We make small household appliances, with our own tooling and assembly lines, and want a simple floor cleaner for people in small flats.
The product is a small round robot vacuum, charged over USB, with a folding carrying handle.

1. Volume: 100,000 a year.
2. Size and mass: at most 260 mm across, 85 mm high with the handle folded, and 700 g ready to run.
3. Floors: smooth indoor tile, laminate and boards. It must pick up dust, hair and crumbs up to 4 mm, and wipe the floor as it goes. Whatever wipes must come off for washing.
4. It works without an app, a dock or any setting up. It must free itself from walls and chair legs, and push on them with no more than 1 N.
5. It travels at 0.15 m/s or more and runs for one hour on a charge.
6. It charges from our stock 5 V USB lead, which ends in a 3.5 x 1.35 mm barrel plug, within four hours at 0.5 A.
7. It holds at least 50 ml of dust, up to 30 g, and is emptied without tools.
8. The handle lies flush when folded, stays upright when left there, and carries 25 N.
9. The customer can change the battery with a household screwdriver.
10. It must pass IEC 60335-2-2. Fingers must not reach the fan when the dust is emptied, and a jammed motor must not overheat.
11. One control starts and stops it. Brushing along a wall must not switch it off.
12. Our shops mould plastics, press and machine metal, and build electronics. Regular suppliers cover castings, extrusions, turned and formed wire parts, rubber, textiles, sheet goods, motors and batteries.

**Design reasoning**

**What the floor and the hour ask for**

Crumbs of 4 mm have to pass under the body, so I set the underside 5 mm off the floor. At 620 g the robot weighs 6.1 N. I put the drive 50 mm ahead of the centre and two trailing rollers 70 mm behind it. With the mass near the middle, the drive carries 6.1 x 70/120 = 3.6 N, or about 1.8 N on each of two tyres.

The usual layout is two driven wheels, each with its own motor, and a sprung bumper with switches and a controller. A second motor and gear train add some 60 g. A half-round bumper, 40 mm high and 2 mm thick, adds another 30 g. That takes the robot past the 700 g limit, and it then needs software. I look for one motor that steers by mechanics alone.

**A drive that turns when it is held up**

Two 28 mm wheels sit 28 mm apart on a swivel that can turn endlessly. An upright shaft through the swivel's axis drives them by a 12:18 bevel pair. The shaft's own torque tries to turn the swivel, and while both wheels turn as one, their grip prevents it. The swivel then keeps its heading and tows the body behind it like a trailer.

If both wheels were fast on the axle, the robot would push until one tyre skids. On a grippy floor that tyre holds 0.8 x 1.8 = 1.4 N and the other adds 0.4, well over the limit together. If one wheel ran quite free, the swivel would go round all the time. So one wheel drives through a slip clutch set at 8 mN m. A spring presses the nylon wheel against the axle's head with 5.3 N. It rubs there at 3.75 mm radius and under the spring at 2.45 mm, so with friction of 0.25 it slips at 5.3 x 0.25 x 6.2 = 8.2 mN m.

At the moment of slip the clutched tyre pushes with 8/14 = 0.57 N and the other with 0.24 N, 0.81 N together. The axle then takes 11.4 mN m and the upright shaft 7.6. That equals the difference between the tyres, 4.6 mN m about the swivel, plus 3 mN m of friction in a small greased washer. Beyond this the swivel goes round until the body comes free.

A size 260 can motor gives 0.97 mN m at 7,000 rpm. A crown stage of 9:36 and spur stages of 10:32 and 10:26 make 33.3:1, and the bevel pair brings it to 49.9:1. The shaft gets 0.97 x 33.3 x 0.66 = 21 mN m and the axle, with a tenth lost in the bevel pair, about 29, against the 11.4 needed. The wheels turn at 140 rpm, which is 0.2 m/s.

The motor lies flat, with the gearbox split through its axis, so both halves mould without slides. Acetal and nylon gears alternate along the train, and the swivel is acetal. The upright shaft and axle are cold-headed steel wire. The axle has steps of 4, 3 and 2.4 mm, the shaft of 3 and 2.4, so each pressed part stops at its own shoulder or head.

**Air, dust and height**

The dust goes into a flat drawer that slides out at the rear. Its floor slot is about 44 by 7.5 mm, and a weir behind the slot keeps the dust in. Below the weir's top it holds some 60 ml: 4 mm of depth at 44 mm wide and 7 mm at 49, over 118 mm of length. A soft lip behind the slot ends 0.5 mm above the floor.

The fan could stand beside the drawer. Its scroll is about 71 mm across, so it would fill one side from the channel at 31 mm to 102 mm from the centre. The filter would then have to stand in the drawer's side, which is under 20 mm high. I put the fan on top of the drawer, where a 40 mm filter lies flat under its inlet. The drawer's lid ends at 24.8 mm, the fan cover at 41.8, and the upright motor's tags at 73.7. With a 2 mm top the body is 77 mm high, inside the 85.

The 50 mm impeller runs at an estimated 9,000 rpm and moves an estimated 2.4 l/s, still to be tested. Through 330 mm² of slot that is about 7 m/s. Two rings and four bars in the inlet leave no gap wider than 4.3 mm for a finger when the drawer is out. A single ring round an open centre would leave 7.9 mm at best, which stops a child's test finger of 8.6 mm but not the smaller one of 5.6 mm. The round tip of a 5.6 mm finger enters these gaps by 1 mm, and the guard is 1.8 mm thick. About 400 mm² stays open for the air, still more than the slot has.

For wiping, two microfibre pads float beside the drive on light springs. Each presses with about 0.13 N, so together they take only about half of the 0.25 N that running needs. They hook on and peel off.

**Handle**

The handle is a half ring with two 3 mm pins at each end, snapped into eyes in the shell. At 25 N each pin carries 6.25 N. The eye's bridge over the pin is 1.2 x 1.4 mm and spans 3.2 mm, which gives 6.25 x 3.2/4 / 0.39 = 13 MPa. If only one pin at each end bears, it is 26 MPa. The ring sees about 7 MPa. ABS yields near 40. Sprung cheeks press on the pins' collars, and their friction of about 3.5 mN m holds the 10 g handle upright.

**Power**

On a full cell the fan takes 0.8 A and the drive up to 0.36. A protected 18650 cell of 1,200 mAh lasts 1.2/1.17 = 1.03 h at that worst current. One board carries the charge socket, a charger set to 0.5 A and a resettable fuse for each motor. The drive starts 2 s after the fan, so that the peak of 2.8 A stays within the switch's 3 A. Motors, cell, switch, lamps, plugs, pins and screws are bought.

The leads to motors, switch and running lamp are pinched in a slotted rib or in combs. No wire crosses the swivel. The latching button stands 1.4 mm proud when off and lies flush in a dish when on, so a wall doesn't press it.

**Making and putting together**

At 100,000 a year every shaped plastic piece is injection moulded, mostly in ABS with 1.5 to 2 mm walls. Main faces have 1 degree of draft and ribs 0.6. Shell and base meet at 19.5 mm height, through the middle of the socket, lamp and button holes, so those need no side cores. Barbs are formed through windows for the same reason. Lip, seal, mesh and pads are die-cut.

The drive is built as a unit and screwed into the base from above. Fan, board and leads follow, then the shell with its handle, held by six screws from below. The cell then goes in from below, behind a cover with one screw. Drawer and pads come out by hand.

**Check against the brief**

- Volume: the processes suit 100,000 a year, but the moulds' cavities and the lines' hours have to be worked out.
- Shops and suppliers: met, with moulding and electronics in house and the rest from regular suppliers or catalogues.
- Size: met, 232.3 mm across over the running lamp, 77 mm high. Mass: met at 620 g, to be weighed.
- Pick-up and wiping: to be tested. The swivel's cover runs ahead of the slot, and at 4 mm above the floor it would leave the largest crumbs no room to spare. So it lies at the underside's 5 mm, and a trough 0.4 mm deep in its upper face clears the bevel gear. The pads come off for washing: met.
- No app, dock or setting up: met.
- Freeing itself: to be tested. Push: 0.81 N by calculation, to be tested, since it hangs on dry friction in the clutch. Above a coefficient of 0.31 it would pass 1 N, and the clutch would need a softer spring.
- Speed: met, 0.2 m/s.
- One hour: to be tested. A new cell gives 1.03 h by calculation at the highest current, which leaves just 1.2 - 1.17 = 0.03 A for the drop sensors called for below; an aged cell may fall short. The size of a larger cell has to be worked out, together with its charging time.
- Charging: the plug fits. 2.4 h at full current leaves 1.6 h for the taper, to be tested.
- Dust: met, 60 ml, emptied without tools; 30 g puts only 0.3 N on the drawer's rails.
- Handle: flush, and 25 N met by calculation. Staying upright is to be tested.
- Battery change: met, one screw and a plug.
- IEC 60335-2-2: not met yet, and the rest to be tested. The fan's guard keeps fingers out by its sizes, and must still be proved. The fuses trip at 1 and 1.95 A, below the 1.15 and 2.3 A that the jammed motors draw at 3.4 V, but a nearly flat cell leaves no margin: at 2.8 V the motors draw 0.95 and 1.9 A, and the fuses may not trip. Each motor needs a thermal cut-out, to be chosen by a test with its rotor held. Its place has to be worked out too, since the drive motor lies within 0.7 mm of its gearbox's walls.
- One control, safe from walls: met, since the latched button lies 0.1 mm inside the body's radius and must go in 1 mm further to switch off.

There is no drop sensor, so the robot can fall down stairs onto someone. The base needs sensors round its rim that stop the drive at an edge, where the robot then waits to be fetched; their number has to be worked out, and their current comes off the hour. Several other weak spots stay open, some of them the price of one motor and no controller. In a bare room its track can repeat. A 1 mm edge asks 3.6 x 5.2 = 19 mN m at the axle, and the swivel turns away at 11, so rugs and sills stop it. The slot takes in only 44 mm of the width, and the pads end 30 mm short of the sides. The swivel's bearings have a close skirt against hair but no seal. The handle's back stop is light and won't stand being stepped on. I have yet to ask the buyer whether the track, the widths and the stops at sills will do. The skirt must be tried with hair, and the back stop made stronger.

Neither the thermal cut-outs nor the drop sensors are in the model that follows. The release waits for both, each tried on a sample, and for the proof of the fan's guard, the crumb test and the others still open above.

design.py (build123d, millimetres) builds the pieces and their assembly, and ends with product, the parts list, where each made piece names the folder of its shop programs. Its other words: bodies: what moves as one, the first standing still; joins: how the copies of a body hold; joints: a tree, each at 0 in the pose drawn; holds_by: the pair that keeps a setting, or hand, or load; lifted: off the floor for this move; stops: copies that meet at the end of a range; couples: gears, screws, belts and cables; followers: pushed along until they touch; rolls: how it runs on the floor; springs: their two ends; cables: drawn only; order: each copy with the way it comes from, and how far; show: about six seconds of the product at work; comes_out: pulls right out; along: threaded on before the wire is fixed; limbs: a latch, tab or flap that bends as part of its piece; yearly: how many are made in a year; spec: the ratings, loads, sizes and flows of such a product; turn: leaves its place by turning; drives: what moves each axis; tools: tool points with their payload. Part 1 of 3:

FILE: design.py
"""Round USB-charged robot vacuum with a folding handle and a self-steering swivel drive.

The robot travels toward +y. The exhaust slots and the dust drawer face -y.
"""
from functools import cache
from math import acos, atan, atan2, cos, degrees, hypot, pi, radians, sin, sqrt, tan

from build123d import *


# ---------------------------------------------------------------- skin
BODY_R, SEAM = 115, 19.5
FOOT_R, BELLY = 113.5, 5
SHOULDER_R, SHOULDER_Z = 114, 58
RIM_R, RIM_W, RIM_Z = 103, 1.5, 72
VALLEY_R, VALLEY_Z = 100, 68.5
TOP_R, TOP_Z, TOP_STEP = 80.5, 77, 0.7
WALL, INNER_WALL, THIN_WALL, RIB = 2, 1.8, 1.5, 1.2
DRAFT, RIB_DRAFT = 1, 0.6
FLOOR, CEILING = BELLY + WALL, TOP_Z - WALL
LIP_IN, LIP_OUT, LIP_H = 112.6, 113.7, 2  # step joint at the seam
SLOTS, SLOT_PITCH, SLOT_W, SLOT_IN, SLOT_OUT = 10, 5.2, 3, 103.8, 112.4
HATCH_W, HATCH_Z, RAIL_GAP, RAIL_Z, RAIL_EDGE = 59, 25.2, 48, 9, 0.8
PIP_X, PIP_Z, PIP_D = 27, 17.5, 2  # small round mark in the drawer's front
# Fittings on the seam: bearing from +x, and the hole.
JACK_AT, JACK_HOLE = 180, 4.6
CHARGE_LAMP_AT, CHARGE_LAMP_HOLE = 196.5, 3.3
LAMP_AT, LAMP_HOLE = 0, 5.2
BUTTON_AT, BUTTON_HOLE, DISH_D, DISH_DEPTH = 41, 6.5, 9.5, 0.6
SEAM_HOLES = [(JACK_AT, JACK_HOLE), (CHARGE_LAMP_AT, CHARGE_LAMP_HOLE), (LAMP_AT, LAMP_HOLE), (BUTTON_AT, BUTTON_HOLE)]

# ---------------------------------------------------------------- handle
HANDLE_R, HANDLE_W, HANDLE_T, HANDLE_RAISED = 64.5, 13.5, 6, 88
HANDLE_RIM, HANDLE_RIB, HANDLE_RIB_STEP = 1.3, 1.1, 15
GROOVE_W, GROOVE_EDGE, GROOVE_Z, PIVOT_Z = 16, 0.5, TOP_Z - HANDLE_T, TOP_Z - HANDLE_T / 2
HEEL_Z, RAMP_Y = 66.5, (-5, -20)  # the groove dips where the handle's ends swing down
PIVOT_D, PIVOT_L, PIVOT_ROOT_D, PIVOT_ROOT = 3, 2.7, 4.6, 0.5
SCOOP_Y, SCOOP_R, SCOOP_FLOOR_R = -77, 35.5, 31
# Each pin lies in the closed eye of a cheek, which springs aside only along the pin; the lift bears square under the eye's hood
CHEEK_W, CHEEK_T, HOOD_T, EYE_D, CHEEK_PRELOAD, NOTCH_Z = 5.6, 1.2, 1.2, 3.2, 0.2, 64.5
CHEEK_FACE = HANDLE_W / 2 + PIVOT_ROOT - CHEEK_PRELOAD
HOOD_X, HOOD_Z = CHEEK_FACE + CHEEK_T, PIVOT_Z - 1.5
NOTCH_X, NOTCH_Y = HANDLE_W / 2 + PIVOT_L + HOOD_T + 0.4, CHEEK_W / 2 + 1  # room for the hood while the pin passes it

# ---------------------------------------------------------------- screws and posts
SCREW_D, SCREW_L, PILOT_D, CLEAR_D, POST_D = 2.6, 8, 2.1, 2.9, 5.6
CASE_SCREWS = [(s * x, y) for x, y in ((40, 88), (92, 28), (46, -85)) for s in (1, -1)]
TOWER_Z, TOWER_BORE, POST_CORE = 53, 5.8, 3.2

# ---------------------------------------------------------------- can motor, size 260
CAN_D, CAN_L, NOSE_D, NOSE_L = 23.8, 26.9, 19, 3.3
BOSS_D, BOSS_L, TAIL_D, TAIL_L = 6.15, 1.7, 8.5, 2
SPINDLE_D, SPINDLE_OUT, MOTOR_L = 2, 8.6, 38
MOTOR_HOLE_D, MOTOR_HOLES, MOTOR_HOLE_ROOM = 2.3, 11.5, 1.5  # the armature runs close behind the holes
TAG_SPAN, TAG_L, TAG_W, TAG_T = 18.8, 5, 2.9, 0.3

# ---------------------------------------------------------------- drive, measured from the swivel axis
SWIVEL_Y, WELL_D, SWIVEL_D, CAP_D = 50, 47, 40, 44.5
WHEEL_D, WHEEL_W, WHEEL_X, WHEEL_BOSS, HUB_D, RIM_D = 28, 5.5, 14, 0.35, 6.4, 23
AXLE_Z = WHEEL_D / 2
AXLE_D, SHAFT_D, TIP_D = 4, 3, 2.4  # steps: what is pressed on passes the thinner knurl and stops at its own shoulder
PIN_D, PIN_L, PIN_ROOM = 2, 18, 0.6  # the room over each gear pin takes the longest that ISO 2338 allows
PRESS, SPINDLE_PRESS, TYRE_STRETCH, RUN, GEAR_RUN = 0.04, 0.03, 0.6, 0.25, 0.12  # interferences and running play, on the diameter
CAP_Z, CHEEK_X, SWIVEL_TOP = BELLY, 8.9, 30.8
CHEEK_RELIEF = 0.15  # end room for the axle, off the -x side of both cheeks, so that the bevel teeth go no deeper
GATE_ROOM, GATE_RELIEF_D, CROWN_PLAY = 0.6, 5, 0.75  # room for the gates' vestiges on the hubs of bevel pinion, middle gear and crown
HOOK_Y, HOOK_W, HOOK_Z, HOOK_BARB = 16.5, 6, 8.2, 0.6
WASHER_D, WASHER_BORE, WASHER_T = 12.5, 8.3, 1.2  # small and greased: the body turns on the swivel with about 3 mN m
# Slip clutch, fitted dry: a spring presses the free wheel against the axle's head with 5.3 N, and it slips at about 8 mN m.
CLUTCH_D, CLUTCH_BORE, SLEEVE_D, SLEEVE_X = 8.5, 6.5, 6.2, 8
CLUTCH_SPRING = {"wire": 0.5, "outer": 5.4, "active_coils": 7, "free_length": 19}
JOURNAL_D, JOURNAL_TOP = 8, 38
BOX_Z = SWIVEL_TOP + WASHER_T
BOX_FLOOR, BOX_HALF = BOX_Z + INNER_WALL, 12.6
# Stages: module, teeth of the pinion, teeth of the wheel.
CROWN_STAGE, MIDDLE_STAGE, OUTPUT_STAGE, BEVEL_STAGE = (0.5, 9, 36), (0.6, 10, 32), (0.8, 10, 26), (0.8, 12, 18)
PRESSURE_ANGLE, SHIFT, BACKLASH, CENTRE_PLAY = radians(20), 0.35, 0.2, 0.1
MIDDLE_X = OUTPUT_STAGE[0] * sum(OUTPUT_STAGE[1:]) / 2 + CENTRE_PLAY
CROWN_X = MIDDLE_X + MIDDLE_STAGE[0] * sum(MIDDLE_STAGE[1:]) / 2 + CENTRE_PLAY
OUTPUT_Z, OUTPUT_W, MIDDLE_Z, MIDDLE_W, CROWN_Z, CROWN_T = 38.5, 4, 43, 3, 46.5, 1.3
MOTOR_X, MOTOR_Z, PINION_L, PINION_CAP = CROWN_X + 15, 50.8, 5, 1
SHAFT_Z, SHAFT_STEP, SHAFT_TOP = 19, JOURNAL_TOP + 0.2, 52
BOX_POSTS = [(-33, 0), (36, 19), (36, -19)]
BOX_SCREWS = [(-19, 0), (56, 19), (56, -19)]
BOX_CEILING = 54.3

# ---------------------------------------------------------------- rollers
ROLLER_D, ROLLER_W, ROLLER_PIN_L = 20, 12, 24
ROLLERS = [(65, -70), (-65, -70)]
# Each end of a pin bears upward in a solid saddle; a spring leg beside it only keeps the pin from dropping out.
SADDLE_X, SADDLE_T, FORK_ROOM, FORK_ROOF = ROLLER_W / 2 + 1, 1.6, 6.8, ROLLER_D / 2 + 7
LEG_X, LEG_W, LEG_T, LEG_BARB = 10.5, 1.8, 1.2, 0.55
BARB_Z = ROLLER_D / 2 - 0.85

# ---------------------------------------------------------------- drawer
PLAY = 0.4
BIN_HALF, BIN_NOSE, LID_Z = 26, 18, HATCH_Z - PLAY
LEAD, LEAD_L = 2, 4  # the nose tapers at its sides, under its shoulders and on top, to find the opening
MOUTH_W, WEIR_Z = 8, 17.5  # floor slot, as long as the drawer is wide between its rails
WEIR_Y = BIN_NOSE - THIN_WALL - MOUTH_W
WIPER_W, WIPER_T, WIPER_Z, WIPER_TONGUE, WIPER_GROOVE = 64, 1.5, 0.5, 42, 1.2
WIPER_Y = WEIR_Y - THIN_WALL - WIPER_T / 2
CLASP_Y, CLASP_W, CLASP_Z, CLASP_X, CLASP_BARB = (-6, -84), 6, 13.6, 27.9, 0.75
LUG_W, EAR_W = 2.4, 8.6
DETENT_Y, DETENT_L, DETENT_BITE, DETENT_R = 4, 11, 0.5, 2
FILTER_D, FILTER_T, WINDOW_D = 40, 0.5, 34
SEAL_D, SEAL_BORE, SEAL_T = 45, 35, 3

# ---------------------------------------------------------------- fan
FAN_Y, IMPELLER_D, BLADES, BLADE_H, INLET_D, GUARD_D = -24, 50, 10, 8, 26, (15.1, 4.2)  # the guard's two rings, inside
DECK_Z, VOLUTE_TOP = LID_Z + 2, 40
DECK_TOP, COVER_TOP = DECK_Z + INNER_WALL, VOLUTE_TOP + INNER_WALL
VOLUTE_AT, VOLUTE_R, DUCT_HALF, DUCT_Y, DUCT_R, RISER_Y = (3, FAN_Y + 2), 34, 26.5, -82, 109.8, -93
DECK_NOSE = 24.2
DECK_SCREWS = [(s * 33.6, y) for y in (8, -92) for s in (1, -1)]
COVER_SCREWS = [(-23.5, 4.5), (40.5, -22), (-30, -83)]
STRAP_X, STRAP_W, STRAP_D, STRAP_Z = 18.5, 8, 14, COVER_TOP + CAN_L
STRAP_POST_Z = STRAP_Z - 0.2  # the screws bow the strap, so that it presses on the can

# ---------------------------------------------------------------- cell, board and wiring
CELL_D, CELL_L, CELL_AT, CELL_Z = 18.6, 69, (-54, -9), 17.3  # protected 18650
BAY_L, DOOR_X, DOOR_END, DOOR_T, DOOR_SCREW_Y, DOOR_SINK = 70, (-17.5, 12.3), (-42, 49), 1.6, 43, 2.3
ALCOVE_X, ALCOVE_L, ALCOVE_Z = -69, 20, 24  # beside the cell, where a finger reaches its plug
BOARD_Z, BOARD_T, BOARD_R, BOARD_X, BOARD_Y = 14.4, 1.6, 111.5, -71, (-41, 17)
BOARD_TOP = BOARD_Z + BOARD_T
BOARD_SCREWS = [(-103, 11), (-91, -36)]
JACK_X, JACK_SIZE, JACK_NOSE = -114.3, (11.3, 5, 6.5), 2.2  # DC-002 socket for the 3.5 x 1.35 barrel plug
JACK_LEGS, JACK_LEG_HOLE = [(10.5, 0), (5.5, 0), (8, 2.3)], 1.4  # centre pin, sleeve and switch, from its mouth
SOCKET_X, SOCKET_PITCH, SOCKET_T, SOCKET_H, PLUG_TOP, SIDE_SOCKET_H = -77, 2.5, 5.75, 7, 9.8, 6.1  # JST XH
SOCKET_Y = {"cell": -32, "fan": -18, "switch": -3, "drive": 11}
SOCKET_POLES = {"cell": 3, "fan": 3, "switch": 4, "drive": 2}  # each plug inside the shell fits one socket only; the lamp shares the switch's
CHARGE_LAMP_R, LAMP_R = 110.8, 108.7
SWITCH_R, SWITCH_W, SWITCH_L, SWITCH_TRAVEL, BUTTON_D, BUTTON_R = 104, 12, 8, 2.5, 6, (107, 116.4)
LATCHED = 1.5  # switched on, the button lies flush in its dish: a finger reaches it, a wall doesn't
COLLAR_D, COLLAR_L = 7.6, 5  # keeps the button inside the wall
WIRE_D, BEND_R, TROUGH_Y, LANE, PINCH = 1.1, 4.4, 18.7, 3.2, 0.1  # each pair of wires is pinched in a slot
CLIP_X, CLIP_Z, STRUT_AT, STRUT_W = -29, 52, (3, 8), 10
CELL_PAD = (10, 50, 1)  # width, length, corner

# ---------------------------------------------------------------- wiping pads
# Each floats on a light spring and presses with about 0.13 N, however thick its cloth; both together drag with 0.12 N.
PADS = [(60, 56), (-60, 56)]
CLOTH, TAPE, PLATE = (50, 26, 7), (42, 20, 4), (44, 22, 5)  # length, width, corner
CLOTH_T, TAPE_T, PLATE_T, PAD_DROP, PAD_RISE = 3, 1.5, 1.5, 1, 2
PAD_SPRING = {"wire": 0.25, "outer": 7, "active_coils": 6, "free_length": 11, "fitted_length": 6}
PLATE_Z = CLOTH_T + TAPE_T
PLATE_TOP = PLATE_Z + PLATE_T
PAD_SEAT = PLATE_TOP + PAD_SPRING["fitted_length"]
PRONG_X, PRONG_W, PRONG_T, PRONG_BARB, PRONG_Z = 7.8, 5, 1.2, 0.8, PAD_SEAT + INNER_WALL + PAD_DROP

BOTTOM = (Align.CENTER, Align.CENTER, Align.MIN)
CUT, KEEP = Mode.SUBTRACT, Mode.INTERSECT


# ================================================================ sketches and features used throughout
def polar(r, angle, about=(0, 0)):
    return about[0] + r * cos(radians(angle)), about[1] + r * sin(radians(angle))


def lean(height, draft=DRAFT):
    """How far a drafted face moves over a height."""
    return height * tan(radians(draft))


def outline(points, plane=Plane.XY):
    """A polygon; a third number rounds that corner."""
    area = sum(a[0] * b[1] - b[0] * a[1] for a, b in zip(points, [*points[1:], points[0]]))
    with BuildSketch(plane) as s:
        Polygon(*[p[:2] for p in (points if area > 0 else points[::-1])], align=None)
        for x, y, r in (p for p in points if len(p) > 2):
            fillet(s.vertices().sort_by_distance((x, y, 0))[0], r)
    return s.sketch


def plan(x0, x1, y0, y1, r=0):
    return outline([(x, y, r) if r else (x, y) for x, y in ((x0, y0), (x1, y0), (x1, y1), (x0, y1))])


def turned(points, mode=Mode.ADD):
    """Revolves an (r, z) profile about the z axis."""
    revolve(outline(points, Plane.XZ), Axis.Z, mode=mode)


def stand(sketch, z0, z1, draft=DRAFT, mode=Mode.ADD):
    """Draws a sketch from z0 up or down to z1; it narrows by the draft on the way."""
    way = 1 if z1 > z0 else -1
    for face in sketch.faces():
        prism = extrude(Pos(0, 0, z0) * face, abs(z1 - z0), dir=(0, 0, way), mode=Mode.PRIVATE).solid()
        if draft:
            sides = prism.faces().sort_by(Axis.Z)[1:-1]
            prism = prism.draft(sides, Plane((0, 0, z0), z_dir=(0, 0, way)), draft)
        add(prism, mode=mode)


def peg(spots, z0, z1, d, draft=DRAFT, mode=Mode.ADD):
    """Round pins or holes, d across at z0, that narrow toward z1."""
    ends = (d / 2, d / 2 - lean(abs(z1 - z0), draft))
    with Locations(*[(x, y, min(z0, z1)) for x, y in spots]):
        if draft:
            Cone(*(ends if z1 > z0 else ends[::-1]), abs(z1 - z0), align=BOTTOM, mode=mode)
        else:
            Cylinder(d / 2, abs(z1 - z0), align=BOTTOM, mode=mode)


def bore(spots, z0, z1, d, lead=0.3, draft=0):
    """Holes that open at z0 with a lead-in; short seats have no draft."""
    peg(spots, z0, z1, d, draft, CUT)
    past = lead + (0.1 if draft else 0)
    peg(spots, z0, z0 + (past if z1 > z0 else -past), d + 2 * lead, 45, CUT)


def pilot(spots, z0, z1):
    """Holes for tapping screws."""
    bore(spots, z0, z1, PILOT_D, draft=RIB_DRAFT)


def across(points, x0, x1, mode=Mode.ADD):
    """Draws a (y, z) profile along x."""
    extrude(outline(points, Plane.YZ.offset(x0)), x1 - x0, dir=(1, 0, 0), mode=mode)


def rod(d, x0, x1, z, angle=0, mode=Mode.ADD):
    """A level cylinder at height z, on the radius that has this bearing."""
    with Locations(Rot(0, 0, angle) * Pos((x0 + x1) / 2, 0, z)):
        Cylinder(d / 2, abs(x1 - x0), rotation=(0, 90, 0), mode=mode)


def vault(length, r, foot, centre):
    """A round-topped room along x, with draft on its sides and ends."""
    spread = r / cos(radians(DRAFT)) + lean(centre - foot)
    x, z = polar(r, DRAFT, (0, centre))
    with BuildPart() as p:
        with BuildSketch(Plane.YZ):
            with BuildLine():
                Polyline((x, z), (spread, foot), (-spread, foot), (-x, z))
                ThreePointArc((-x, z), (0, centre + r), (x, z))
            make_face()
        extrude(amount=length, both=True)
        stand(plan(-length / 2, length / 2, -2 * r, 2 * r), foot, centre + r + 1, mode=KEEP)
    return p.part


def button_dish():
    """A shallow countersink round the button, for the finger."""
    with BuildPart() as p:
        with Locations(Rot(0, 0, BUTTON_AT) * Pos(BODY_R - DISH_DEPTH, 0, SEAM) * Rot(0, 90, 0)):
            Cone(BUTTON_HOLE / 2, DISH_D - BUTTON_HOLE / 2, 2 * DISH_DEPTH, align=BOTTOM)
    return p.part


def coil(spring):
    """A compression spring, drawn as a tube of its fitted length"""
    with BuildPart() as p:
        Cylinder(spring["outer"] / 2, spring["fitted_length"], align=BOTTOM)
        Cylinder(spring["outer"] / 2 - spring["wire"], spring["fitted_length"], align=BOTTOM, mode=CUT)
    return p.part


# ================================================================ shell and handle
@cache
def shell_body():
    with BuildPart() as p:
        turned([(0, SEAM), (BODY_R, SEAM), (SHOULDER_R, SHOULDER_Z, 1.5), (RIM_R, RIM_Z, 0.8), (RIM_R - RIM_W, RIM_Z, 0.6),
                (VALLEY_R, VALLEY_Z, 0.6), (TOP_R + 0.4, TOP_Z - TOP_STEP), (TOP_R, TOP_Z, 0.6), (0, TOP_Z)])
    return p.part


@cache
def shell_room():
    with BuildPart() as p:
        turned([(0, SEAM), (LIP_OUT + 0.2, SEAM), (LIP_OUT + 0.15, SEAM + LIP_H + 0.2), (BODY_R - WALL, SEAM + LIP_H + 0.2),
                (SHOULDER_R - WALL, SHOULDER_Z - 0.7, 1), (RIM_R + 0.1, VALLEY_Z), (RIM_R - 0.9, VALLEY_Z),
                (RIM_R - 1.7, VALLEY_Z - WALL, 1), (VALLEY_R - 0.4, VALLEY_Z - WALL), (TOP_R - 1.6, CEILING, 2), (0, CEILING)])
    return p.part


def half_ring(width):
    with BuildSketch() as s:
        with BuildLine(mode=Mode.PRIVATE):
            middle = CenterArc((0, 0), HANDLE_R, 180, 180)
        SlotArc(middle, width)
    return s.sketch


# Each cheek stands beside one of the handle's ends, and its +x points away from it.
CHEEKS = [Pos(x, 0) * Rot(0, 0, angle) for x in (HANDLE_R, -HANDLE_R) for angle in (0, 180)]


def handle_groove(grow=0):
    """The groove with its finger scoop; grown by a wall, it is their underside."""
    with BuildPart() as scoop:
        with Locations((0, SCOOP_Y, GROOVE_Z - grow)):
            Cone(SCOOP_FLOOR_R + grow / 2, SCOOP_R + 1.25 * grow, HANDLE_T + grow, align=BOTTOM)
        peg([(0, 0)], HEEL_Z, TOP_Z, 2 * HANDLE_R, 0, KEEP)
    with BuildPart() as p:
        stand(half_ring(GROOVE_W + 2 * grow), TOP_Z, HEEL_Z - grow)
        across([(RAMP_Y[0] - grow / 4, HEEL_Z - grow), (RAMP_Y[1], GROOVE_Z - grow), (-BODY_R, GROOVE_Z - grow), (-BODY_R, HEEL_Z - grow)], -BODY_R, BODY_R, CUT)
        add(scoop.part)
    return p.part


def pivot_notches(grow=0):
    with BuildPart() as p:
        for x in (HANDLE_R, -HANDLE_R):
            notch = plan(x - NOTCH_X - grow, x + NOTCH_X + grow, -NOTCH_Y - grow, NOTCH_Y + grow, 0.5 + grow)
            stand(notch, TOP_Z, NOTCH_Z - grow, RIB_DRAFT)
    return p.part


def pivot_cheek():
    """The eye's two halves lie side by side, so that the mould needs no slide: a saddle under the pin, and a hood over its tip."""
    r, half, out = EYE_D / 2, CHEEK_W / 2, HOOD_X + HOOD_T
    side = [(CHEEK_FACE - 0.2, NOTCH_Z), (HOOD_X - 0.1, NOTCH_Z), (HOOD_X, HOOD_Z), (out, HOOD_Z), (out - 0.05, TOP_Z), (CHEEK_FACE + 0.4, TOP_Z),
            (CHEEK_FACE + 0.02, TOP_Z - 0.7), (CHEEK_FACE, PIVOT_Z)]
    with BuildPart() as p:
        extrude(outline(side, Plane.XZ), CHEEK_W, both=True)
        stand(plan(0, NOTCH_X, -half - 0.1, half + 0.1), NOTCH_Z, TOP_Z, RIB_DRAFT, KEEP)
        rod(EYE_D, 0, NOTCH_X, PIVOT_Z, mode=CUT)
        across([(-r, PIVOT_Z), (r, PIVOT_Z), (r + 0.05, TOP_Z), (-r - 0.05, TOP_Z)], 0, HOOD_X, CUT)
        across([(-r, PIVOT_Z), (r, PIVOT_Z), (r + 0.05, HOOD_Z), (-r - 0.05, HOOD_Z)], HOOD_X, NOTCH_X, CUT)
    return p.part


def hood_windows(top=NOTCH_Z):
    """Under each hood the floor is open, so that the mould's core can form it."""
    with BuildPart() as p:
        for place in CHEEKS:
            stand(place * plan(HOOD_X - 0.1, HOOD_X + HOOD_T + 0.3, -CHEEK_W / 2 - 0.15, CHEEK_W / 2 + 0.15), NOTCH_Z - WALL, top, 0)
    return p.part


def make_shell():
    with BuildPart() as inside:
        add([handle_groove(INNER_WALL), pivot_notches(INNER_WALL)])
        peg(CASE_SCREWS, RIM_Z, TOWER_Z, POST_D + 2 * lean(RIM_Z - TOWER_Z, RIB_DRAFT), RIB_DRAFT)
        for x, y in CASE_SCREWS:
            tie = plan(hypot(x, y), SHOULDER_R, -RIB / 2 - 0.1, RIB / 2 + 0.1)
            stand(Rot(0, 0, degrees(atan2(y, x))) * tie, RIM_Z, SHOULDER_Z, RIB_DRAFT)
        # This rib holds the switch down in its pocket.
        stand(Rot(0, 0, BUTTON_AT) * plan(SWITCH_R - 3.5, BODY_R, -0.85, 0.85), RIM_Z, SEAM + SWITCH_W / 2 + 0.2, 0.5)
        # This one has a finger behind the charge lamp, which takes a knock off its legs.
        backing = Rot(0, 0, CHARGE_LAMP_AT)
        stand(backing * plan(CHARGE_LAMP_R - 4.6, BODY_R, -0.85, 0.85), RIM_Z, SEAM + 0.6, 0.5)
        stand(backing * plan(CHARGE_LAMP_R - 0.15, BODY_R, -2, 2), SEAM, SEAM + LIP_H + 0.4, mode=CUT)
        pilot(CASE_SCREWS, TOWER_Z, TOWER_Z + 15)
    with BuildPart() as room:
        add(shell_room())
        add(inside.part, mode=CUT)
    with BuildPart() as p:
        add(shell_body())
        add(handle_groove(), mode=CUT)
        fillet(p.faces().sort_by(Axis.Z)[-1].inner_wires()[0].edges(), GROOVE_EDGE)
        add(room.part, mode=CUT)
        add(pivot_notches(), mode=CUT)
        with Locations(*CHEEKS):
            add(pivot_cheek())
        add(hood_windows(), mode=CUT)
        for k in range(SLOTS):
            x = (k - (SLOTS - 1) / 2) * SLOT_PITCH
            y0, y1 = (-sqrt(r * r - x * x) for r in (SLOT_OUT, SLOT_IN))
            with BuildSketch(mode=Mode.PRIVATE) as slot:
                with Locations((x, (y0 + y1) / 2)):
                    SlotOverall(y1 - y0 + 0.2, SLOT_W + 0.2, rotation=90)
            stand(slot.sketch, RIM_Z, SHOULDER_Z - 1.5, RIB_DRAFT, CUT)
        stand(plan(-HATCH_W / 2 - 0.1, HATCH_W / 2 + 0.1, -BODY_R - 5, -DUCT_HALF), SEAM, HATCH_Z, mode=CUT)
        for angle, d in SEAM_HOLES:
            rod(d, LIP_IN - 1, BODY_R + 1, SEAM, angle, CUT)
        add(button_dish(), mode=CUT)
    return p.part


def make_handle():
    """Lies flat toward -y, with its pivots on the x axis."""
    r_in, r_out = HANDLE_R - HANDLE_W / 2 + HANDLE_RIM, HANDLE_R + HANDLE_W / 2 - HANDLE_RIM
    with BuildSketch() as pockets:
        add(half_ring(HANDLE_W - 2 * HANDLE_RIM))
        Rectangle(HANDLE_RIB, 4 * HANDLE_R, mode=CUT)
        for side in (1, -1):
            for k in range(90 // HANDLE_RIB_STEP):
                ends = [polar((r_in, r_out)[n % 2], -90 + side * (n * HANDLE_RIB_STEP + past)) for n, past in ((k, 2), (k + 1, 0.8))]
                middle = Vector(*ends[0]) / 2 + Vector(*ends[1]) / 2
                SlotCenterPoint(middle, middle + (Vector(*ends[1]) - middle) * 1.1, HANDLE_RIB, mode=CUT)
        offset(amount=-0.5, kind=Kind.INTERSECTION)
        offset(amount=0.5)
    with BuildPart() as pins:
        root, reach, r = HANDLE_W / 2 + PIVOT_ROOT, HANDLE_W / 2 + PIVOT_L, PIVOT_D / 2
        rod(PIVOT_ROOT_D, -root, root, 0)
        chamfer(pins.edges().filter_by(GeomType.CIRCLE), 0.2)
        rod(PIVOT_D, -reach, reach, 0)
        for s in (1, -1):  # ramps, underneath when the handle is up, spread the cheeks on the way in
            extrude(outline([(s * reach, -0.2), (s * reach, r + 0.1), (s * (reach - HOOD_T - 0.1), r + 0.1)]), r, both=True, mode=CUT)
    with BuildPart() as p:
        stand(half_ring(HANDLE_W), 0, HANDLE_T / 2)
        fillet(p.faces().sort_by(Axis.Z)[-1].edges(), 0.8)
        stand(half_ring(HANDLE_W), 0, -HANDLE_T / 2)
        with Locations(Pos(HANDLE_R, 0), Pos(-HANDLE_R, 0)):
            add(pins.part)
        stand(pockets.sketch, -HANDLE_T / 2, HANDLE_T / 2 - INNER_WALL, mode=CUT)
    return p.part


# ================================================================ base
@cache
def base_body():
    with BuildPart() as p:
        turned([(0, BELLY), (FOOT_R, BELLY, 2), (BODY_R, SEAM), (0, SEAM)])
    return p.part


GEARBOX_POSTS = [(x, SWIVEL_Y + y) for x, y in BOX_POSTS]
DOOR_SCREW = (CELL_AT[0], CELL_AT[1] + DOOR_SCREW_Y)
DOOR_FLOOR = BELLY + DOOR_T + 0.1
TONGUE_Y, TONGUE_W = CELL_AT[1] + DOOR_END[0], 10


def base_pockets(grow=0):
    """What opens in the underside: cell bay, cover seat, wheel arches, pad seats and swivel well; grown by a wall, their outsides."""
    foot = BELLY + grow / 2
    with BuildPart() as p:
        add(Pos(*CELL_AT) * Rot(0, 0, 90) * vault(BAY_L + 2 * grow, CELL_D / 2 + 0.2 + grow, foot, CELL_Z - 0.2))
        y, half = SOCKET_Y["cell"], ALCOVE_L / 2 + grow
        stand(plan(ALCOVE_X - grow, CELL_AT[0], y - half, y + half, 1 + grow), foot, ALCOVE_Z + grow)
        room = 0.2 + grow
        stand(Pos(*CELL_AT) * plan(DOOR_X[0] - room, DOOR_X[1] + room, DOOR_END[0] - room, DOOR_END[1] + room, 2 + grow), foot, DOOR_FLOOR + grow)
        peg([DOOR_SCREW], foot, BELLY + DOOR_SINK + THIN_WALL + grow, 9.2 + 2 * grow)
        for x, y in ROLLERS:
            add(Pos(x, y) * vault(2 * SADDLE_X + 2 * grow, ROLLER_D / 2 + 1.2 + grow, foot, ROLLER_D / 2))
            half = ROLLER_PIN_L / 2 + 0.4 + grow
            stand(plan(x - half, x + half, y - FORK_ROOM / 2 - grow, y + FORK_ROOM / 2 + grow, 0.5 + grow), foot, FORK_ROOF + grow)
        for x, y in PADS:
            length, width, corner = (size / 2 + PLAY + grow for size in PLATE)
            stand(plan(x - length, x + length, y - width, y + width, corner + PLATE[2] / 2), foot, PLATE_TOP + PAD_RISE + grow)
            peg([(x, y)], foot, PAD_SEAT + grow, PAD_SPRING["outer"] + 0.8 + 2 * grow)
            for s in (1, -1):  # guides for the plate's prongs
                half = PRONG_W / 2 + PLAY + grow
                stand(plan(x + s * (PRONG_X - PRONG_T - 1 - grow), x + s * (PRONG_X + 0.2 + grow), y - half, y + half), foot, PAD_SEAT + INNER_WALL, RIB_DRAFT)
        peg([(0, SWIVEL_Y)], foot, BOX_Z, WELL_D + 2 * grow, RIB_DRAFT)
        peg(CASE_SCREWS, foot, TOWER_Z - INNER_WALL + grow, TOWER_BORE + 2 * lean(TOWER_Z - foot, RIB_DRAFT) + 1.6 * grow, RIB_DRAFT)
    return p.part


def post_cores():
    """Tall screw posts are cored from below, up to a floor under the pilot hole."""
    with BuildPart() as p:
        for spots, top in ((GEARBOX_POSTS, BOX_Z), (DECK_SCREWS, DECK_Z)):
            peg(spots, BELLY, top - SCREW_L - THIN_WALL, POST_CORE, RIB_DRAFT)
    return p.part


def post(spots, foot, top):
    peg(spots, foot, top, POST_D + 2 * lean(top - foot, RIB_DRAFT), RIB_DRAFT)


ROLLER_ENDS = [Pos(x, y) * Rot(0, 0, angle) for x, y in ROLLERS for angle in (0, 180)]


def roller_seat():
    """For the +x end of a roller's pin."""
    r, z = PIN_D / 2 + 0.02, ROLLER_D / 2
    with BuildPart() as leg:
        across([(r + 0.13, FORK_ROOF), (r + 0.13 + LEG_T, FORK_ROOF), (r + LEG_T - 0.1, BARB_Z - 2), (r + 0.1, BARB_Z - 2), (r - LEG_BARB, BARB_Z - 0.5),
                (r - LEG_BARB, BARB_Z), (r + 0.03, BARB_Z)], LEG_X - LEG_W, LEG_X + LEG_W)
        stand(plan(LEG_X - LEG_W / 2, LEG_X + LEG_W / 2, -FORK_ROOM, FORK_ROOM), FORK_ROOF, BELLY, RIB_DRAFT, KEEP)
    with BuildPart() as p:
        stand(plan(SADDLE_X, SADDLE_X + SADDLE_T, -FORK_ROOM / 2 - 0.5, FORK_ROOM / 2 + 0.5), FORK_ROOF, BELLY + 1, RIB_DRAFT)
        rod(2 * r, 0, LEG_X, z, mode=CUT)
        across([(s * y, h) for s in (1, -1) for y, h in [(r, z), (r + 0.05, BELLY + 2), (r + 0.6, BELLY + 1)][::s]], 0, LEG_X, CUT)
        add(leg.part)
    return p.part


def barb_windows(bottom=FORK_ROOF):
    """Over each leg's barb the roof is open, so that the mould's core can form it."""
    with BuildPart() as p:
        for place in ROLLER_ENDS:
            stand(place * plan(LEG_X - LEG_W / 2 - 0.1, LEG_X + LEG_W / 2 + 0.1, -0.5, PIN_D / 2 + 0.15), FORK_ROOF + INNER_WALL, bottom, 0)
    return p.part


def switch_pocket():
    """On the +x radius."""
    half, seat = SWITCH_W / 2 + 0.15, SEAM - SWITCH_W / 2
    x0, x1, top = SWITCH_R - SWITCH_L - 0.2, SWITCH_R + 0.25, SEAM + 3
    with BuildPart() as p:
        stand(plan(x0 - 1.7, x1 + 1.7, -half - 1.8, half + 1.8, 1), FLOOR, top, RIB_DRAFT)
        stand(plan(x0, x1, -half - 0.1, half + 0.1), top, FLOOR, RIB_DRAFT, CUT)
        stand(plan(x0 - 3, x1 + 3, -4.6, 4.6), top, SEAM - COLLAR_D / 2 - 0.4, mode=CUT)
        for y in (-3, 3):
            stand(plan(x0 - 0.5, x1 + 0.5, y - RIB / 2, y + RIB / 2), FLOOR, seat, RIB_DRAFT)
    return p.part


def lamp_cradle():
    """On the +x radius: a saddle under the lamp and a notched rib behind it, with its flange between them."""
    with BuildPart() as p:
        stand(plan(LAMP_R - 1.6, LAMP_R - 0.05, -4, 4), FLOOR, SEAM + 1, RIB_DRAFT)
        for s in (1, -1):  # gussets take a knock on the lamp
            gusset = [(LAMP_R - 11, FLOOR), (LAMP_R - 1, FLOOR), (LAMP_R - 1, SEAM + 0.5), (LAMP_R - 2.5, SEAM + 0.5)]
            with BuildPart(mode=Mode.PRIVATE) as rib:
                stand(plan(LAMP_R - 12, LAMP_R - 0.5, s * 2.4, s * 3.8), FLOOR, SEAM + 1, RIB_DRAFT)
                extrude(outline(gusset, Plane.XZ), 5, both=True, mode=KEEP)
            add(rib.part)
        stand(plan(LAMP_R - 3, LAMP_R + 1, -2, 2), SEAM + 1, SEAM - 1.5, mode=CUT)
        stand(plan(LAMP_R + 1.05, FOOT_R - 0.5, -0.7, 0.7), FLOOR, SEAM - LAMP_HOLE / 2, RIB_DRAFT)
    return p.part


def rail_edges():
    """Breaks the rails' lower edges, up to their spring fingers."""
    rail, end = RAIL_GAP / 2, DETENT_Y - DETENT_L - 5
    side = [(rail + RAIL_EDGE, BELLY), (rail - 0.2, BELLY + RAIL_EDGE + 0.2)]
    with BuildPart() as p:
        extrude(outline([*side, *[(-x, z) for x, z in side[::-1]]], Plane.XZ.offset(-end)), BODY_R + end, dir=(0, -1, 0))
    return p.part


def make_base():
    rail, channel = RAIL_GAP / 2, HATCH_W / 2
    with BuildPart() as inside:
        for y in (-53, CASE_SCREWS[2][1], CASE_SCREWS[0][1]):
            stand(plan(-BODY_R, BODY_R, y - RIB / 2, y + RIB / 2), FLOOR, FLOOR + 4, RIB_DRAFT)
        for x in (CASE_SCREWS[0][0], CASE_SCREWS[1][0]):
            stand(plan(x - RIB / 2, x + RIB / 2, CASE_SCREWS[2][1], BODY_R), FLOOR, FLOOR + 4, RIB_DRAFT)
        for x in (CASE_SCREWS[4][0], CASE_SCREWS[2][0]):
            stand(plan(x - RIB / 2, x + RIB / 2, -BODY_R, CASE_SCREWS[2][1]), FLOOR, FLOOR + 4, RIB_DRAFT)
        stand(plan(-channel - 1.9, channel + 1.9, -BODY_R - 5, BIN_NOSE + 2), FLOOR, DECK_Z, RIB_DRAFT)
        turned([(0, FLOOR), (FOOT_R - 0.5, FLOOR), (LIP_IN + 0.3, SEAM + LIP_H), (LIP_IN, SEAM + LIP_H), (LIP_IN - 0.1, DECK_Z), (0, DECK_Z)], KEEP)
    with BuildPart() as p:
        add(base_body())
        turned([(0, SEAM - 1), (LIP_OUT, SEAM - 1), (LIP_OUT - 0.05, SEAM + LIP_H - 0.6), (LIP_OUT - 0.4, SEAM + LIP_H), (0, SEAM + LIP_H)])
        turned([(0, FLOOR), (FOOT_R - 1.8, FLOOR, 1), (LIP_IN, SEAM + LIP_H), (0, SEAM + LIP_H)], CUT)
        add(inside.part)
        # Channel for the drawer, with a rail on each side.
        stand(plan(-channel - 0.2, channel + 0.2, -BODY_R - 5, BIN_NOSE + 0.4), DECK_Z, RAIL_Z, RIB_DRAFT, CUT)
        stand(plan(-rail - 0.05, rail + 0.05, -BODY_R - 5, BIN_NOSE + 0.2), RAIL_Z, BELLY, RIB_DRAFT, CUT)
        add(rail_edges(), mode=CUT)
        for s in (1, -1):
            stand(plan(s * (rail + 1.6), s * (channel - 0.6), -107, BIN_NOSE - 1, 0.5), RAIL_Z, FLOOR, mode=CUT)
            # The rail's front end is a spring finger, whose nib clicks into the drawer.
            stand(outline([(s * x, DETENT_Y + y) for x, y in ((rail - 1, 2.5), (rail + 1.5, 2.5), (rail + 1.5, -DETENT_L), (rail + 3.4, -DETENT_L),
                                                             (rail + 3.4, 4), (rail - 1, 4))]), RAIL_Z, BELLY, RIB_DRAFT, CUT)
            stand(plan(s * (rail - 1), s * (rail + 3), DETENT_Y - DETENT_L - 1.5, DETENT_Y + 3), RAIL_Z - 0.5, RAIL_Z, 0, CUT)
            with BuildSketch(mode=Mode.PRIVATE) as nib:
                with Locations((s * (rail - PLAY - DETENT_BITE + DETENT_R), DETENT_Y)):
                    Circle(DETENT_R)
                add(plan(s * (rail - 2), s * (rail + 0.3), DETENT_Y - 3, DETENT_Y + 3), mode=KEEP)
            stand(nib.sketch, BELLY, RAIL_Z - 1, 0)
        add(base_pockets(INNER_WALL))
        post(GEARBOX_POSTS, FLOOR, BOX_Z)
        post(DECK_SCREWS, FLOOR, DECK_Z)
        post(BOARD_SCREWS, FLOOR, BOARD_Z)
        post([DOOR_SCREW], FLOOR, 17.5)
        peg([(BOARD_X - 2, y) for y in (-26, 6)], FLOOR, BOARD_Z, 3)
        add(Rot(0, 0, BUTTON_AT) * switch_pocket())
        add(Rot(0, 0, LAMP_AT) * lamp_cradle())
        add(base_pockets(), mode=CUT)
        add(post_cores(), mode=CUT)
        with Locations(*ROLLER_ENDS):
            add(roller_seat())
        add(barb_windows(), mode=CUT)
        pilot(GEARBOX_POSTS, BOX_Z, BOX_Z - SCREW_L)
        pilot(DECK_SCREWS, DECK_Z, DECK_Z - SCREW_L)
        pilot(BOARD_SCREWS, BOARD_Z, FLOOR - 0.4)
        pilot([DOOR_SCREW], BELLY + DOOR_SINK + THIN_WALL, 16.2)
        peg(CASE_SCREWS, TOWER_Z - WALL, TOWER_Z, CLEAR_D, 0, CUT)
        # Windows for the cell's plug and for the tongue of its cover.
        stand(plan(ALCOVE_X - 3, ALCOVE_X + 1.5, SOCKET_Y["cell"] - 5.8, SOCKET_Y["cell"] + 5.8), DECK_Z, BOARD_TOP - 0.4, mode=CUT)
        stand(plan(CELL_AT[0] - TONGUE_W / 2 - 0.5, CELL_AT[0] + TONGUE_W / 2 + 0.5, TONGUE_Y - 4, TONGUE_Y + 3.6), FLOOR + 5, FLOOR, mode=CUT)
        stand(plan(CELL_AT[0] - TONGUE_W / 2 - 0.3, CELL_AT[0] + TONGUE_W / 2 + 0.3, TONGUE_Y, TONGUE_Y + 3.3), FLOOR, DOOR_FLOOR, 0, CUT)
        for angle, d in SEAM_HOLES:
            rod(d, LIP_IN - 1, BODY_R + 1, SEAM, angle, CUT)
            stand(Rot(0, 0, angle) * plan(LIP_IN - 1, BODY_R, -d / 2, d / 2), SEAM, SEAM + LIP_H, 0, CUT)
        add(button_dish(), mode=CUT)
    return p.part


def make_cell_cover():
    """Measured from the middle of the bay."""
    screw, end = [(0, DOOR_SCREW_Y)], DOOR_END[0]
    with BuildPart() as p:
        stand(plan(*DOOR_X, *DOOR_END, 2), BELLY, BELLY + DOOR_T)
        peg(screw, BELLY, BELLY + DOOR_SINK + THIN_WALL, 8.6)
        peg(screw, BELLY, BELLY + DOOR_SINK, 5.8, mode=CUT)
        peg(screw, BELLY, FLOOR + 3, CLEAR_D, 0, CUT)
        across([(end, BELLY + DOOR_T - 0.5), (end + 2, BELLY + DOOR_T - 0.5), (end + 2, BELLY + DOOR_T), (end + 1.9, FLOOR + 1.5, 0.8), (end - 2.2, FLOOR + 1.5),
                (end - 2.2, FLOOR + 0.6), (end - 1.2, FLOOR + 0.1), (end, FLOOR + 0.1)], -TONGUE_W / 2, TONGUE_W / 2)
    return p.part


def make_cell_pad():
    with BuildPart() as p:
        with BuildSketch():
            RectangleRounded(*CELL_PAD)
        extrude(amount=2)
    return p.part


def make_roller():
    r, half, hub = ROLLER_D / 2, ROLLER_W / 2, 2.7
    with BuildPart() as p:
        with BuildSketch(Plane.XZ):
            with BuildLine():
                Polyline((r - 1, half), (0, half), (0, -half), (r - 1, -half))
                ThreePointArc((r - 1, -half), (r, 0), (r - 1, half))
            make_face()
            for s in (1, -1):
                add(outline([(hub, s * half), (hub + 0.1, s * 0.9, 0.5), (r - 2.5, s * 0.9, 0.5), (r - 2.4, s * half)]), mode=CUT)
        revolve(axis=Axis.Z)
        for s in (1, -1):
            bore([(0, 0)], s * half, 0, PIN_D + RUN + 0.08, draft=RIB_DRAFT)
    return p.part


def prong_windows(top=PLATE_TOP):
    """Under each barb the plate is open, so that the mould can form it."""
    with BuildPart() as p:
        for s in (1, -1):
            stand(plan(s * (PRONG_X - 0.1), s * (PRONG_X + 2), -PRONG_W / 2 - 0.1, PRONG_W / 2 + 0.1), PLATE_Z, top, 0)
    return p.part


def make_pad_plate():
    """Carries a pad; two prongs guide it in the base, and their barbs keep it there."""
    x, back, tip = PRONG_X, PRONG_X - PRONG_T, PRONG_Z + 2
    prong = [(back - 0.1, PLATE_TOP), (x - 0.1, PLATE_TOP), (x, PRONG_Z), (x + PRONG_BARB, PRONG_Z), (x + PRONG_BARB, PRONG_Z + 0.5), (x - 0.2, tip), (back + 0.1, tip)]
    with BuildPart() as prongs:
        for s in (1, -1):
            extrude(outline([(s * u, z) for u, z in prong], Plane.XZ), PRONG_W, both=True)
        stand(plan(-2 * x, 2 * x, -PRONG_W / 2, PRONG_W / 2), PLATE_TOP, tip, RIB_DRAFT, KEEP)
    with BuildPart() as p:
        with BuildSketch(Plane.XY.offset(PLATE_Z)):
            RectangleRounded(*PLATE)
        extrude(amount=PLATE_T)
        chamfer(p.faces().sort_by(Axis.Z)[-1].edges(), 0.4)
        peg([(0, 0)], PLATE_TOP, PLATE_TOP + 1, PAD_SPRING["outer"] - 0.8, 15)  # centres the spring
        add(prongs.part)
        add(prong_windows(), mode=CUT)
    return p.part


def make_pad_spring():
    return coil(PAD_SPRING)


def make_hook_tape():
    with BuildPart() as p:
        with BuildSketch():
            RectangleRounded(*TAPE)
        extrude(amount=TAPE_T)
    return p.part


def make_cloth():
    with BuildPart() as p:
        with BuildSketch():
            RectangleRounded(*CLOTH)
        extrude(amount=CLOTH_T)
    return p.part


# ================================================================ dust drawer; only its front shows
def nosed(half, rear, front, inset=0):
    """A plan whose front corners taper; inset by a wall, it runs parallel inside."""
    side = [(half - inset, rear), (half - inset, front - LEAD_L - inset / 4), (half - LEAD - 0.6 * inset, front - inset)]
    return outline([*side, *[(-x, y) for x, y in side[::-1]]])


def bin_body(inset=0):
    """The stepped tray; inset by a wall, its room."""
    step = RAIL_Z + inset
    with BuildPart() as upper:
        stand(plan(inset - BIN_HALF, BIN_HALF - inset, -BODY_R - 5, BIN_NOSE - inset, 2.5 - inset), SEAM, step)
        ramp = BIN_NOSE - LEAD_L - inset / 4
        across([(ramp, step), (ramp + 2 * LEAD_L, step), (ramp + 2 * LEAD_L, step + 2 * LEAD)], -BIN_HALF, BIN_HALF, CUT)
    with BuildPart() as p:
        stand(nosed(RAIL_GAP / 2 - PLAY + lean(LEAD), -BODY_R - 5, BIN_NOSE - 0.25, inset), step + LEAD, BELLY + inset)
        fillet(p.faces().sort_by(Axis.Z)[0].edges(), 0.6 if inset else RAIL_EDGE)
        add(upper.part)
        if inset:
            turned([(0, BELLY), (FOOT_R - inset, BELLY), (BODY_R - inset, SEAM), (0, SEAM)], KEEP)
        else:
            add(base_body(), mode=KEEP)
    return p.part


def wiper_groove():
    with BuildPart() as p:
        stand(plan(-WIPER_TONGUE / 2, WIPER_TONGUE / 2, WIPER_Y - WIPER_GROOVE / 2, WIPER_Y + WIPER_GROOVE / 2), BELLY, BELLY + 3, 0)
    return p.part


def make_bin():
    half, low = HATCH_W / 2 - PLAY, RAIL_GAP / 2 - PLAY
    with BuildPart() as front:
        stand(plan(-half, half, -BODY_R - 5, -RIM_R), SEAM, RAIL_Z + PLAY)
        add(base_body(), mode=KEEP)
        peg([(0, 0)], BELLY, SEAM, 2 * (FOOT_R - 0.6), RIB_DRAFT, CUT)
    with BuildPart() as p:
        add(bin_body())
        add(front.part)
        add(bin_body(THIN_WALL), mode=CUT)
        # A weir behind the floor slot keeps the dust from falling out again.
        with BuildPart(mode=Mode.PRIVATE) as weir:
            stand(plan(-BIN_HALF, BIN_HALF, WEIR_Y - THIN_WALL, WEIR_Y), BELLY + THIN_WALL, WEIR_Z, RIB_DRAFT)
            stand(plan(-BIN_HALF, BIN_HALF, WIPER_Y - WIPER_T / 2 - THIN_WALL, WEIR_Y - 0.5), BELLY + THIN_WALL, BELLY + 4.5)
            add(bin_body(THIN_WALL / 2), mode=KEEP)
        add(weir.part)
        stand(nosed(low, WEIR_Y, BIN_NOSE - 0.25, THIN_WALL + 0.2), BELLY, BELLY + THIN_WALL + 0.6, 0, CUT)
        add(wiper_groove(), mode=CUT)
        for s in (1, -1):
            peg([(s * (low - DETENT_BITE - 0.1 + DETENT_R + 0.1), DETENT_Y)], BELLY, RAIL_Z, 2 * DETENT_R + 0.2, 0, CUT)
            for y in CLASP_Y:  # lugs for the lid's clasps
                lug = [(BIN_HALF - 0.5, CLASP_Z), (CLASP_X - 0.2, CLASP_Z), (CLASP_X - 0.2, SEAM - 1.5), (BIN_HALF + 0.6, SEAM), (BIN_HALF - 0.5, SEAM)]
                extrude(outline([(s * x, z) for x, z in lug], Plane.XZ.offset(-y)), LUG_W / 2, both=True)
        with Locations((PIP_X, -sqrt(BODY_R ** 2 - PIP_X ** 2) - 1.2, PIP_Z)):
            Sphere(0.8 * PIP_D, mode=CUT)
        for k in range(4):  # finger grip
            across([(-102 + 4 * k + y, BELLY - z) for y, z in ((0, 0), (0.3, 0.7), (1.1, 0.7), (1.4, 0))], -12, 12)
    return p.part


def lid_room():
    half = BIN_HALF - THIN_WALL - 1.25
    with BuildPart() as p:
        stand(plan(-half, half, -BODY_R - 5, BIN_NOSE - THIN_WALL - 1.25, 1), SEAM - 1.5, LID_Z - THIN_WALL)
        fillet(p.faces().sort_by(Axis.Z)[-1].edges(), 0.6)
        peg([(0, 0)], SEAM - 1.5, LID_Z, 2 * (BODY_R - THIN_WALL - 1.45), mode=KEEP)
    return p.part

def make_bin_lid():
    half, under = HATCH_W / 2 - PLAY, LID_Z - THIN_WALL
    with BuildPart() as front:
        stand(plan(-half, half, -BODY_R - 5, -RIM_R), SEAM, LID_Z)
        peg([(0, 0)], LID_Z, SEAM, 2 * (BODY_R - 1.9), mode=CUT)
    with BuildPart() as tongue:
        stand(plan(THIN_WALL + 0.15 - BIN_HALF, BIN_HALF - THIN_WALL - 0.15, -BODY_R - 5, BIN_NOSE - THIN_WALL - 0.15, 1), SEAM, SEAM - 1.5, 3)
        peg([(0, 0)], SEAM, SEAM - 1.5, 2 * (BODY_R - THIN_WALL - 0.2), 5, KEEP)
    with BuildPart() as p:
        stand(plan(-BIN_HALF, BIN_HALF, -BODY_R - 5, BIN_NOSE, 2.5), SEAM, LID_Z)
        across([(BIN_NOSE, LID_Z), (BIN_NOSE - 3, LID_Z), (BIN_NOSE, LID_Z - LEAD)], -half, half, CUT)  # rides under the hatch's edge and the seal
        add(front.part)
        add(shell_body(), mode=KEEP)
        add(tongue.part)
        add(lid_room(), mode=CUT)
        # Filter window with six spokes, and a ring that centres the mesh.
        peg([(0, FAN_Y)], under, under - 1, FILTER_D + 2.6, 0)
        peg([(0, FAN_Y)], under, under - 1, FILTER_D + 0.5, 0, CUT)
        with BuildSketch(Plane.XY.offset(under)):
            with Locations((0, FAN_Y)):
                Circle(WINDOW_D / 2)
                Circle(3, mode=CUT)
                for k in range(3):
                    Rectangle(WINDOW_D + 2, THIN_WALL, rotation=30 + 60 * k, mode=CUT)
        extrude(amount=THIN_WALL, mode=CUT)
        for s in (1, -1):
            for y in CLASP_Y:
                ear = [(BIN_HALF - 0.5, SEAM), (BIN_HALF, SEAM), (BIN_HALF + 0.8, under), (half, under), (half, LID_Z), (BIN_HALF - 0.5, LID_Z)]
                for side in (1, -1):
                    extrude(outline([(s * x, z) for x, z in ear], Plane.XZ.offset(-y - side * CLASP_W / 2)), (EAR_W - CLASP_W) / 2, dir=(0, side, 0))
                stand(plan(s * CLASP_X, s * half, y - CLASP_W / 2, y + CLASP_W / 2), under, LID_Z, 0)
                hook = [(CLASP_X, under), (half, under), (half - 0.1, CLASP_Z - 2.4), (CLASP_X + 0.2, CLASP_Z - 2.4),
                        (CLASP_X - CLASP_BARB, CLASP_Z - 0.8), (CLASP_X - CLASP_BARB, CLASP_Z - 0.6), (CLASP_X - 0.08, CLASP_Z + 0.07)]  # a 45 degree ramp lets go
                extrude(outline([(s * x, z) for x, z in hook], Plane.XZ.offset(-y)), CLASP_W / 2, both=True)
    return p.part


def make_filter():
    """Open mesh, drawn as a sheet"""
    with BuildPart() as p:
        Cylinder(FILTER_D / 2, FILTER_T, align=BOTTOM)
    return p.part


WIPER_OUTLINE = [(s * x, y) for s, way in ((1, 1), (-1, -1)) for x, y in
                 [(WIPER_W / 2, WIPER_Z), (WIPER_W / 2, BELLY - PLAY), (WIPER_TONGUE / 2, BELLY - PLAY), (WIPER_TONGUE / 2, BELLY + 3)][::way]]


def make_wiper():
    """A soft lip behind the floor slot."""
    with BuildPart() as p:
        extrude(outline([(x, y, 0.5) for x, y in WIPER_OUTLINE]), WIPER_T)
    return p.part


def make_inlet_seal():
    with BuildPart() as p:
        Cylinder(SEAL_D / 2, SEAL_T, align=BOTTOM)
        Cylinder(SEAL_BORE / 2, SEAL_T, align=BOTTOM, mode=CUT)
    return p.part


# ================================================================ fan
def volute(grow=0):
    """The air's room: a scroll round the impeller, and the duct to the rear."""
    x, y = VOLUTE_AT
    with BuildSketch() as s:
        Polygon((x, y), polar(VOLUTE_R, -10, VOLUTE_AT), (DUCT_HALF, DUCT_Y), (DUCT_HALF, -BODY_R), (-DUCT_HALF, -BODY_R), (-DUCT_HALF, DUCT_Y),
                (x, y - VOLUTE_R + 7), align=None)
        with Locations(VOLUTE_AT):
            Circle(VOLUTE_R)
        Circle(DUCT_R, mode=KEEP)
        fillet(s.vertices().sort_by_distance((*polar(VOLUTE_R, -100, VOLUTE_AT), 0))[0], 2.5)
        fillet(s.vertices().group_by(Axis.Y)[0], 1.5)
        if grow:
            offset(amount=grow)
    return s.sketch


def make_fan_housing():
    half = HATCH_W / 2 + 1.7
    with BuildPart() as p:
        with BuildSketch(Plane.XY.offset(DECK_Z)):
            add(plan(-half, half, -BODY_R, DECK_NOSE, 2))
            add(volute(THIN_WALL + 1))
            Circle(LIP_IN - 0.4, mode=KEEP)
            with Locations(*DECK_SCREWS, *COVER_SCREWS):
                Circle(4.2)
        extrude(amount=INNER_WALL)
        stand(volute(THIN_WALL + 0.15), DECK_TOP, VOLUTE_TOP, RIB_DRAFT)
        post(COVER_SCREWS, DECK_TOP, VOLUTE_TOP)
        with BuildPart(mode=Mode.PRIVATE) as air:
            stand(volute(), VOLUTE_TOP, DECK_TOP, RIB_DRAFT)
            fillet(air.faces().sort_by(Axis.Z)[0].edges(), 0.6)
        add(air.part, mode=CUT)
        pilot(COVER_SCREWS, VOLUTE_TOP, DECK_TOP)
        peg(DECK_SCREWS, DECK_Z, DECK_TOP, CLEAR_D, 0, CUT)
        with BuildSketch(Plane.XY.offset(DECK_Z)):  # inlet, with a finger guard
            with Locations((0, FAN_Y)):
                Circle(INLET_D / 2)
                Circle(GUARD_D[0] / 2 + RIB, mode=CUT)
                Circle(GUARD_D[0] / 2)
                for angle in (45, -45):
                    Rectangle(INLET_D + 2, THIN_WALL, rotation=angle, mode=CUT)
                Circle(GUARD_D[1] / 2 + RIB, mode=CUT)
                Circle(GUARD_D[1] / 2)
        extrude(amount=INNER_WALL, mode=CUT)
        for s in (1, -1):  # runners over the drawer's lid, and ribs that centre the deck in the channel
            for x in (SEAL_D / 2 + 1.2, HATCH_W / 2 - RIB):
                across([(-107, DECK_Z), (-107 + LEAD_L, HATCH_Z), (BIN_NOSE - 1, HATCH_Z), (BIN_NOSE - 1, DECK_Z)], s * x, s * (x + RIB))
        tooth = LANE - 2 * WIRE_D + PINCH
        for x in (-22, 22):  # combs grip the leads that cross the deck
            for y in (TROUGH_Y + (k - 1.5) * LANE for k in range(4)):
                stand(plan(x - 2, x + 2, y - tooth / 2, y + tooth / 2), DECK_TOP, DECK_TOP + 3, RIB_DRAFT)
    return p.part


def riser(grow=0):
    with BuildSketch() as s:
        add(plan(-DUCT_HALF, DUCT_HALF, -BODY_R, RISER_Y))
        Circle(DUCT_R, mode=KEEP)
        fillet(s.vertices(), 1.5)
        if grow:
            offset(amount=grow)
    return s.sketch


RISER_TOP = VALLEY_Z - WALL - PLAY
STRAP_SCREWS = [(s * STRAP_X, FAN_Y) for s in (1, -1)]


def make_fan_cover():
    with BuildPart() as p:
        with BuildSketch(Plane.XY.offset(VOLUTE_TOP)):
            add(volute(INNER_WALL))
            with Locations(*COVER_SCREWS):
                Circle(3.6)
        extrude(amount=INNER_WALL)
        with BuildSketch(Plane.XY.offset(VOLUTE_TOP)):  # spigot in the scroll
            with Locations(VOLUTE_AT):
                Circle(VOLUTE_R - 0.2)
                Circle(VOLUTE_R - 0.2 - RIB, mode=CUT)
            add(plan(-BODY_R, BODY_R, FAN_Y - 16, DECK_NOSE), mode=KEEP)
        extrude(amount=-1.5)
        # The riser ends close under the shell's shoulder.
        stand(riser(THIN_WALL), COVER_TOP, RISER_TOP, RIB_DRAFT)
        stand(riser(), VOLUTE_TOP, RISER_TOP + 1, RIB_DRAFT, CUT)
        turned([(RIM_R + 0.5, RISER_TOP + 1.2), (BODY_R, RISER_TOP + 1.2), (BODY_R, SHOULDER_Z - 5.3)], CUT)
        # Cradle for the motor, with two pegs in its holes that keep it from turning, and two posts for its strap.
        peg([(0, FAN_Y)], COVER_TOP, COVER_TOP + 9, CAN_D + 3.6)
        peg([(0, FAN_Y)], COVER_TOP + 9, COVER_TOP, CAN_D + 0.5, mode=CUT)
        bore([(0, FAN_Y)], COVER_TOP, VOLUTE_TOP, BOSS_D + 0.15)
        peg([(s * MOTOR_HOLES / 2, FAN_Y) for s in (1, -1)], COVER_TOP, COVER_TOP + MOTOR_HOLE_ROOM - 0.3, MOTOR_HOLE_D - 0.2, 8)
        post(STRAP_SCREWS, COVER_TOP, STRAP_POST_Z)
        for s in (1, -1):
            stand(plan(s * (CAN_D / 2 + 1), s * STRAP_X, FAN_Y - RIB / 2, FAN_Y + RIB / 2), COVER_TOP, COVER_TOP + 8, RIB_DRAFT)
        pilot(STRAP_SCREWS, STRAP_POST_Z, STRAP_Z - SCREW_L)
        peg(STRAP_SCREWS, VOLUTE_TOP, STRAP_Z - SCREW_L - THIN_WALL, POST_CORE, RIB_DRAFT, CUT)
        # A slotted rib grips the motor's leads, and a strut keeps the top from being pressed onto its tags.
        stand(plan(CLIP_X - 0.9, CLIP_X + 0.9, FAN_Y - 3.5, FAN_Y + 3.5), COVER_TOP, CLIP_Z + 2, RIB_DRAFT)
        stand(plan(CLIP_X - 2, CLIP_X + 2, FAN_Y - WIRE_D + PINCH / 2, FAN_Y + WIRE_D - PINCH / 2), CLIP_Z + 2, CLIP_Z - 2, 0, CUT)
        for angle in (0, 90):
            stand(Pos(*STRUT_AT) * Rot(0, 0, angle) * plan(-STRUT_W / 2, STRUT_W / 2, -0.9, 0.9), COVER_TOP, CEILING - 0.3, RIB_DRAFT)
        peg(COVER_SCREWS, VOLUTE_TOP, COVER_TOP, CLEAR_D, 0, CUT)
    return p.part


def make_motor_strap():
    """Lies between the fan motor's tags and holds the can down in its cradle."""
    with BuildPart() as p:
        with BuildSketch():
            SlotCenterToCenter(2 * STRAP_X, STRAP_W)
            Circle(STRAP_D / 2)
            with Locations((STRAP_X, 0), (-STRAP_X, 0)):
                Circle(CLEAR_D / 2, mode=CUT)
        extrude(amount=WALL)
        bore([(0, 0)], 0, WALL, TAIL_D + 0.2)
    return p.part


IMPELLER_Z, DISC_T = DECK_TOP + 1, 1.4
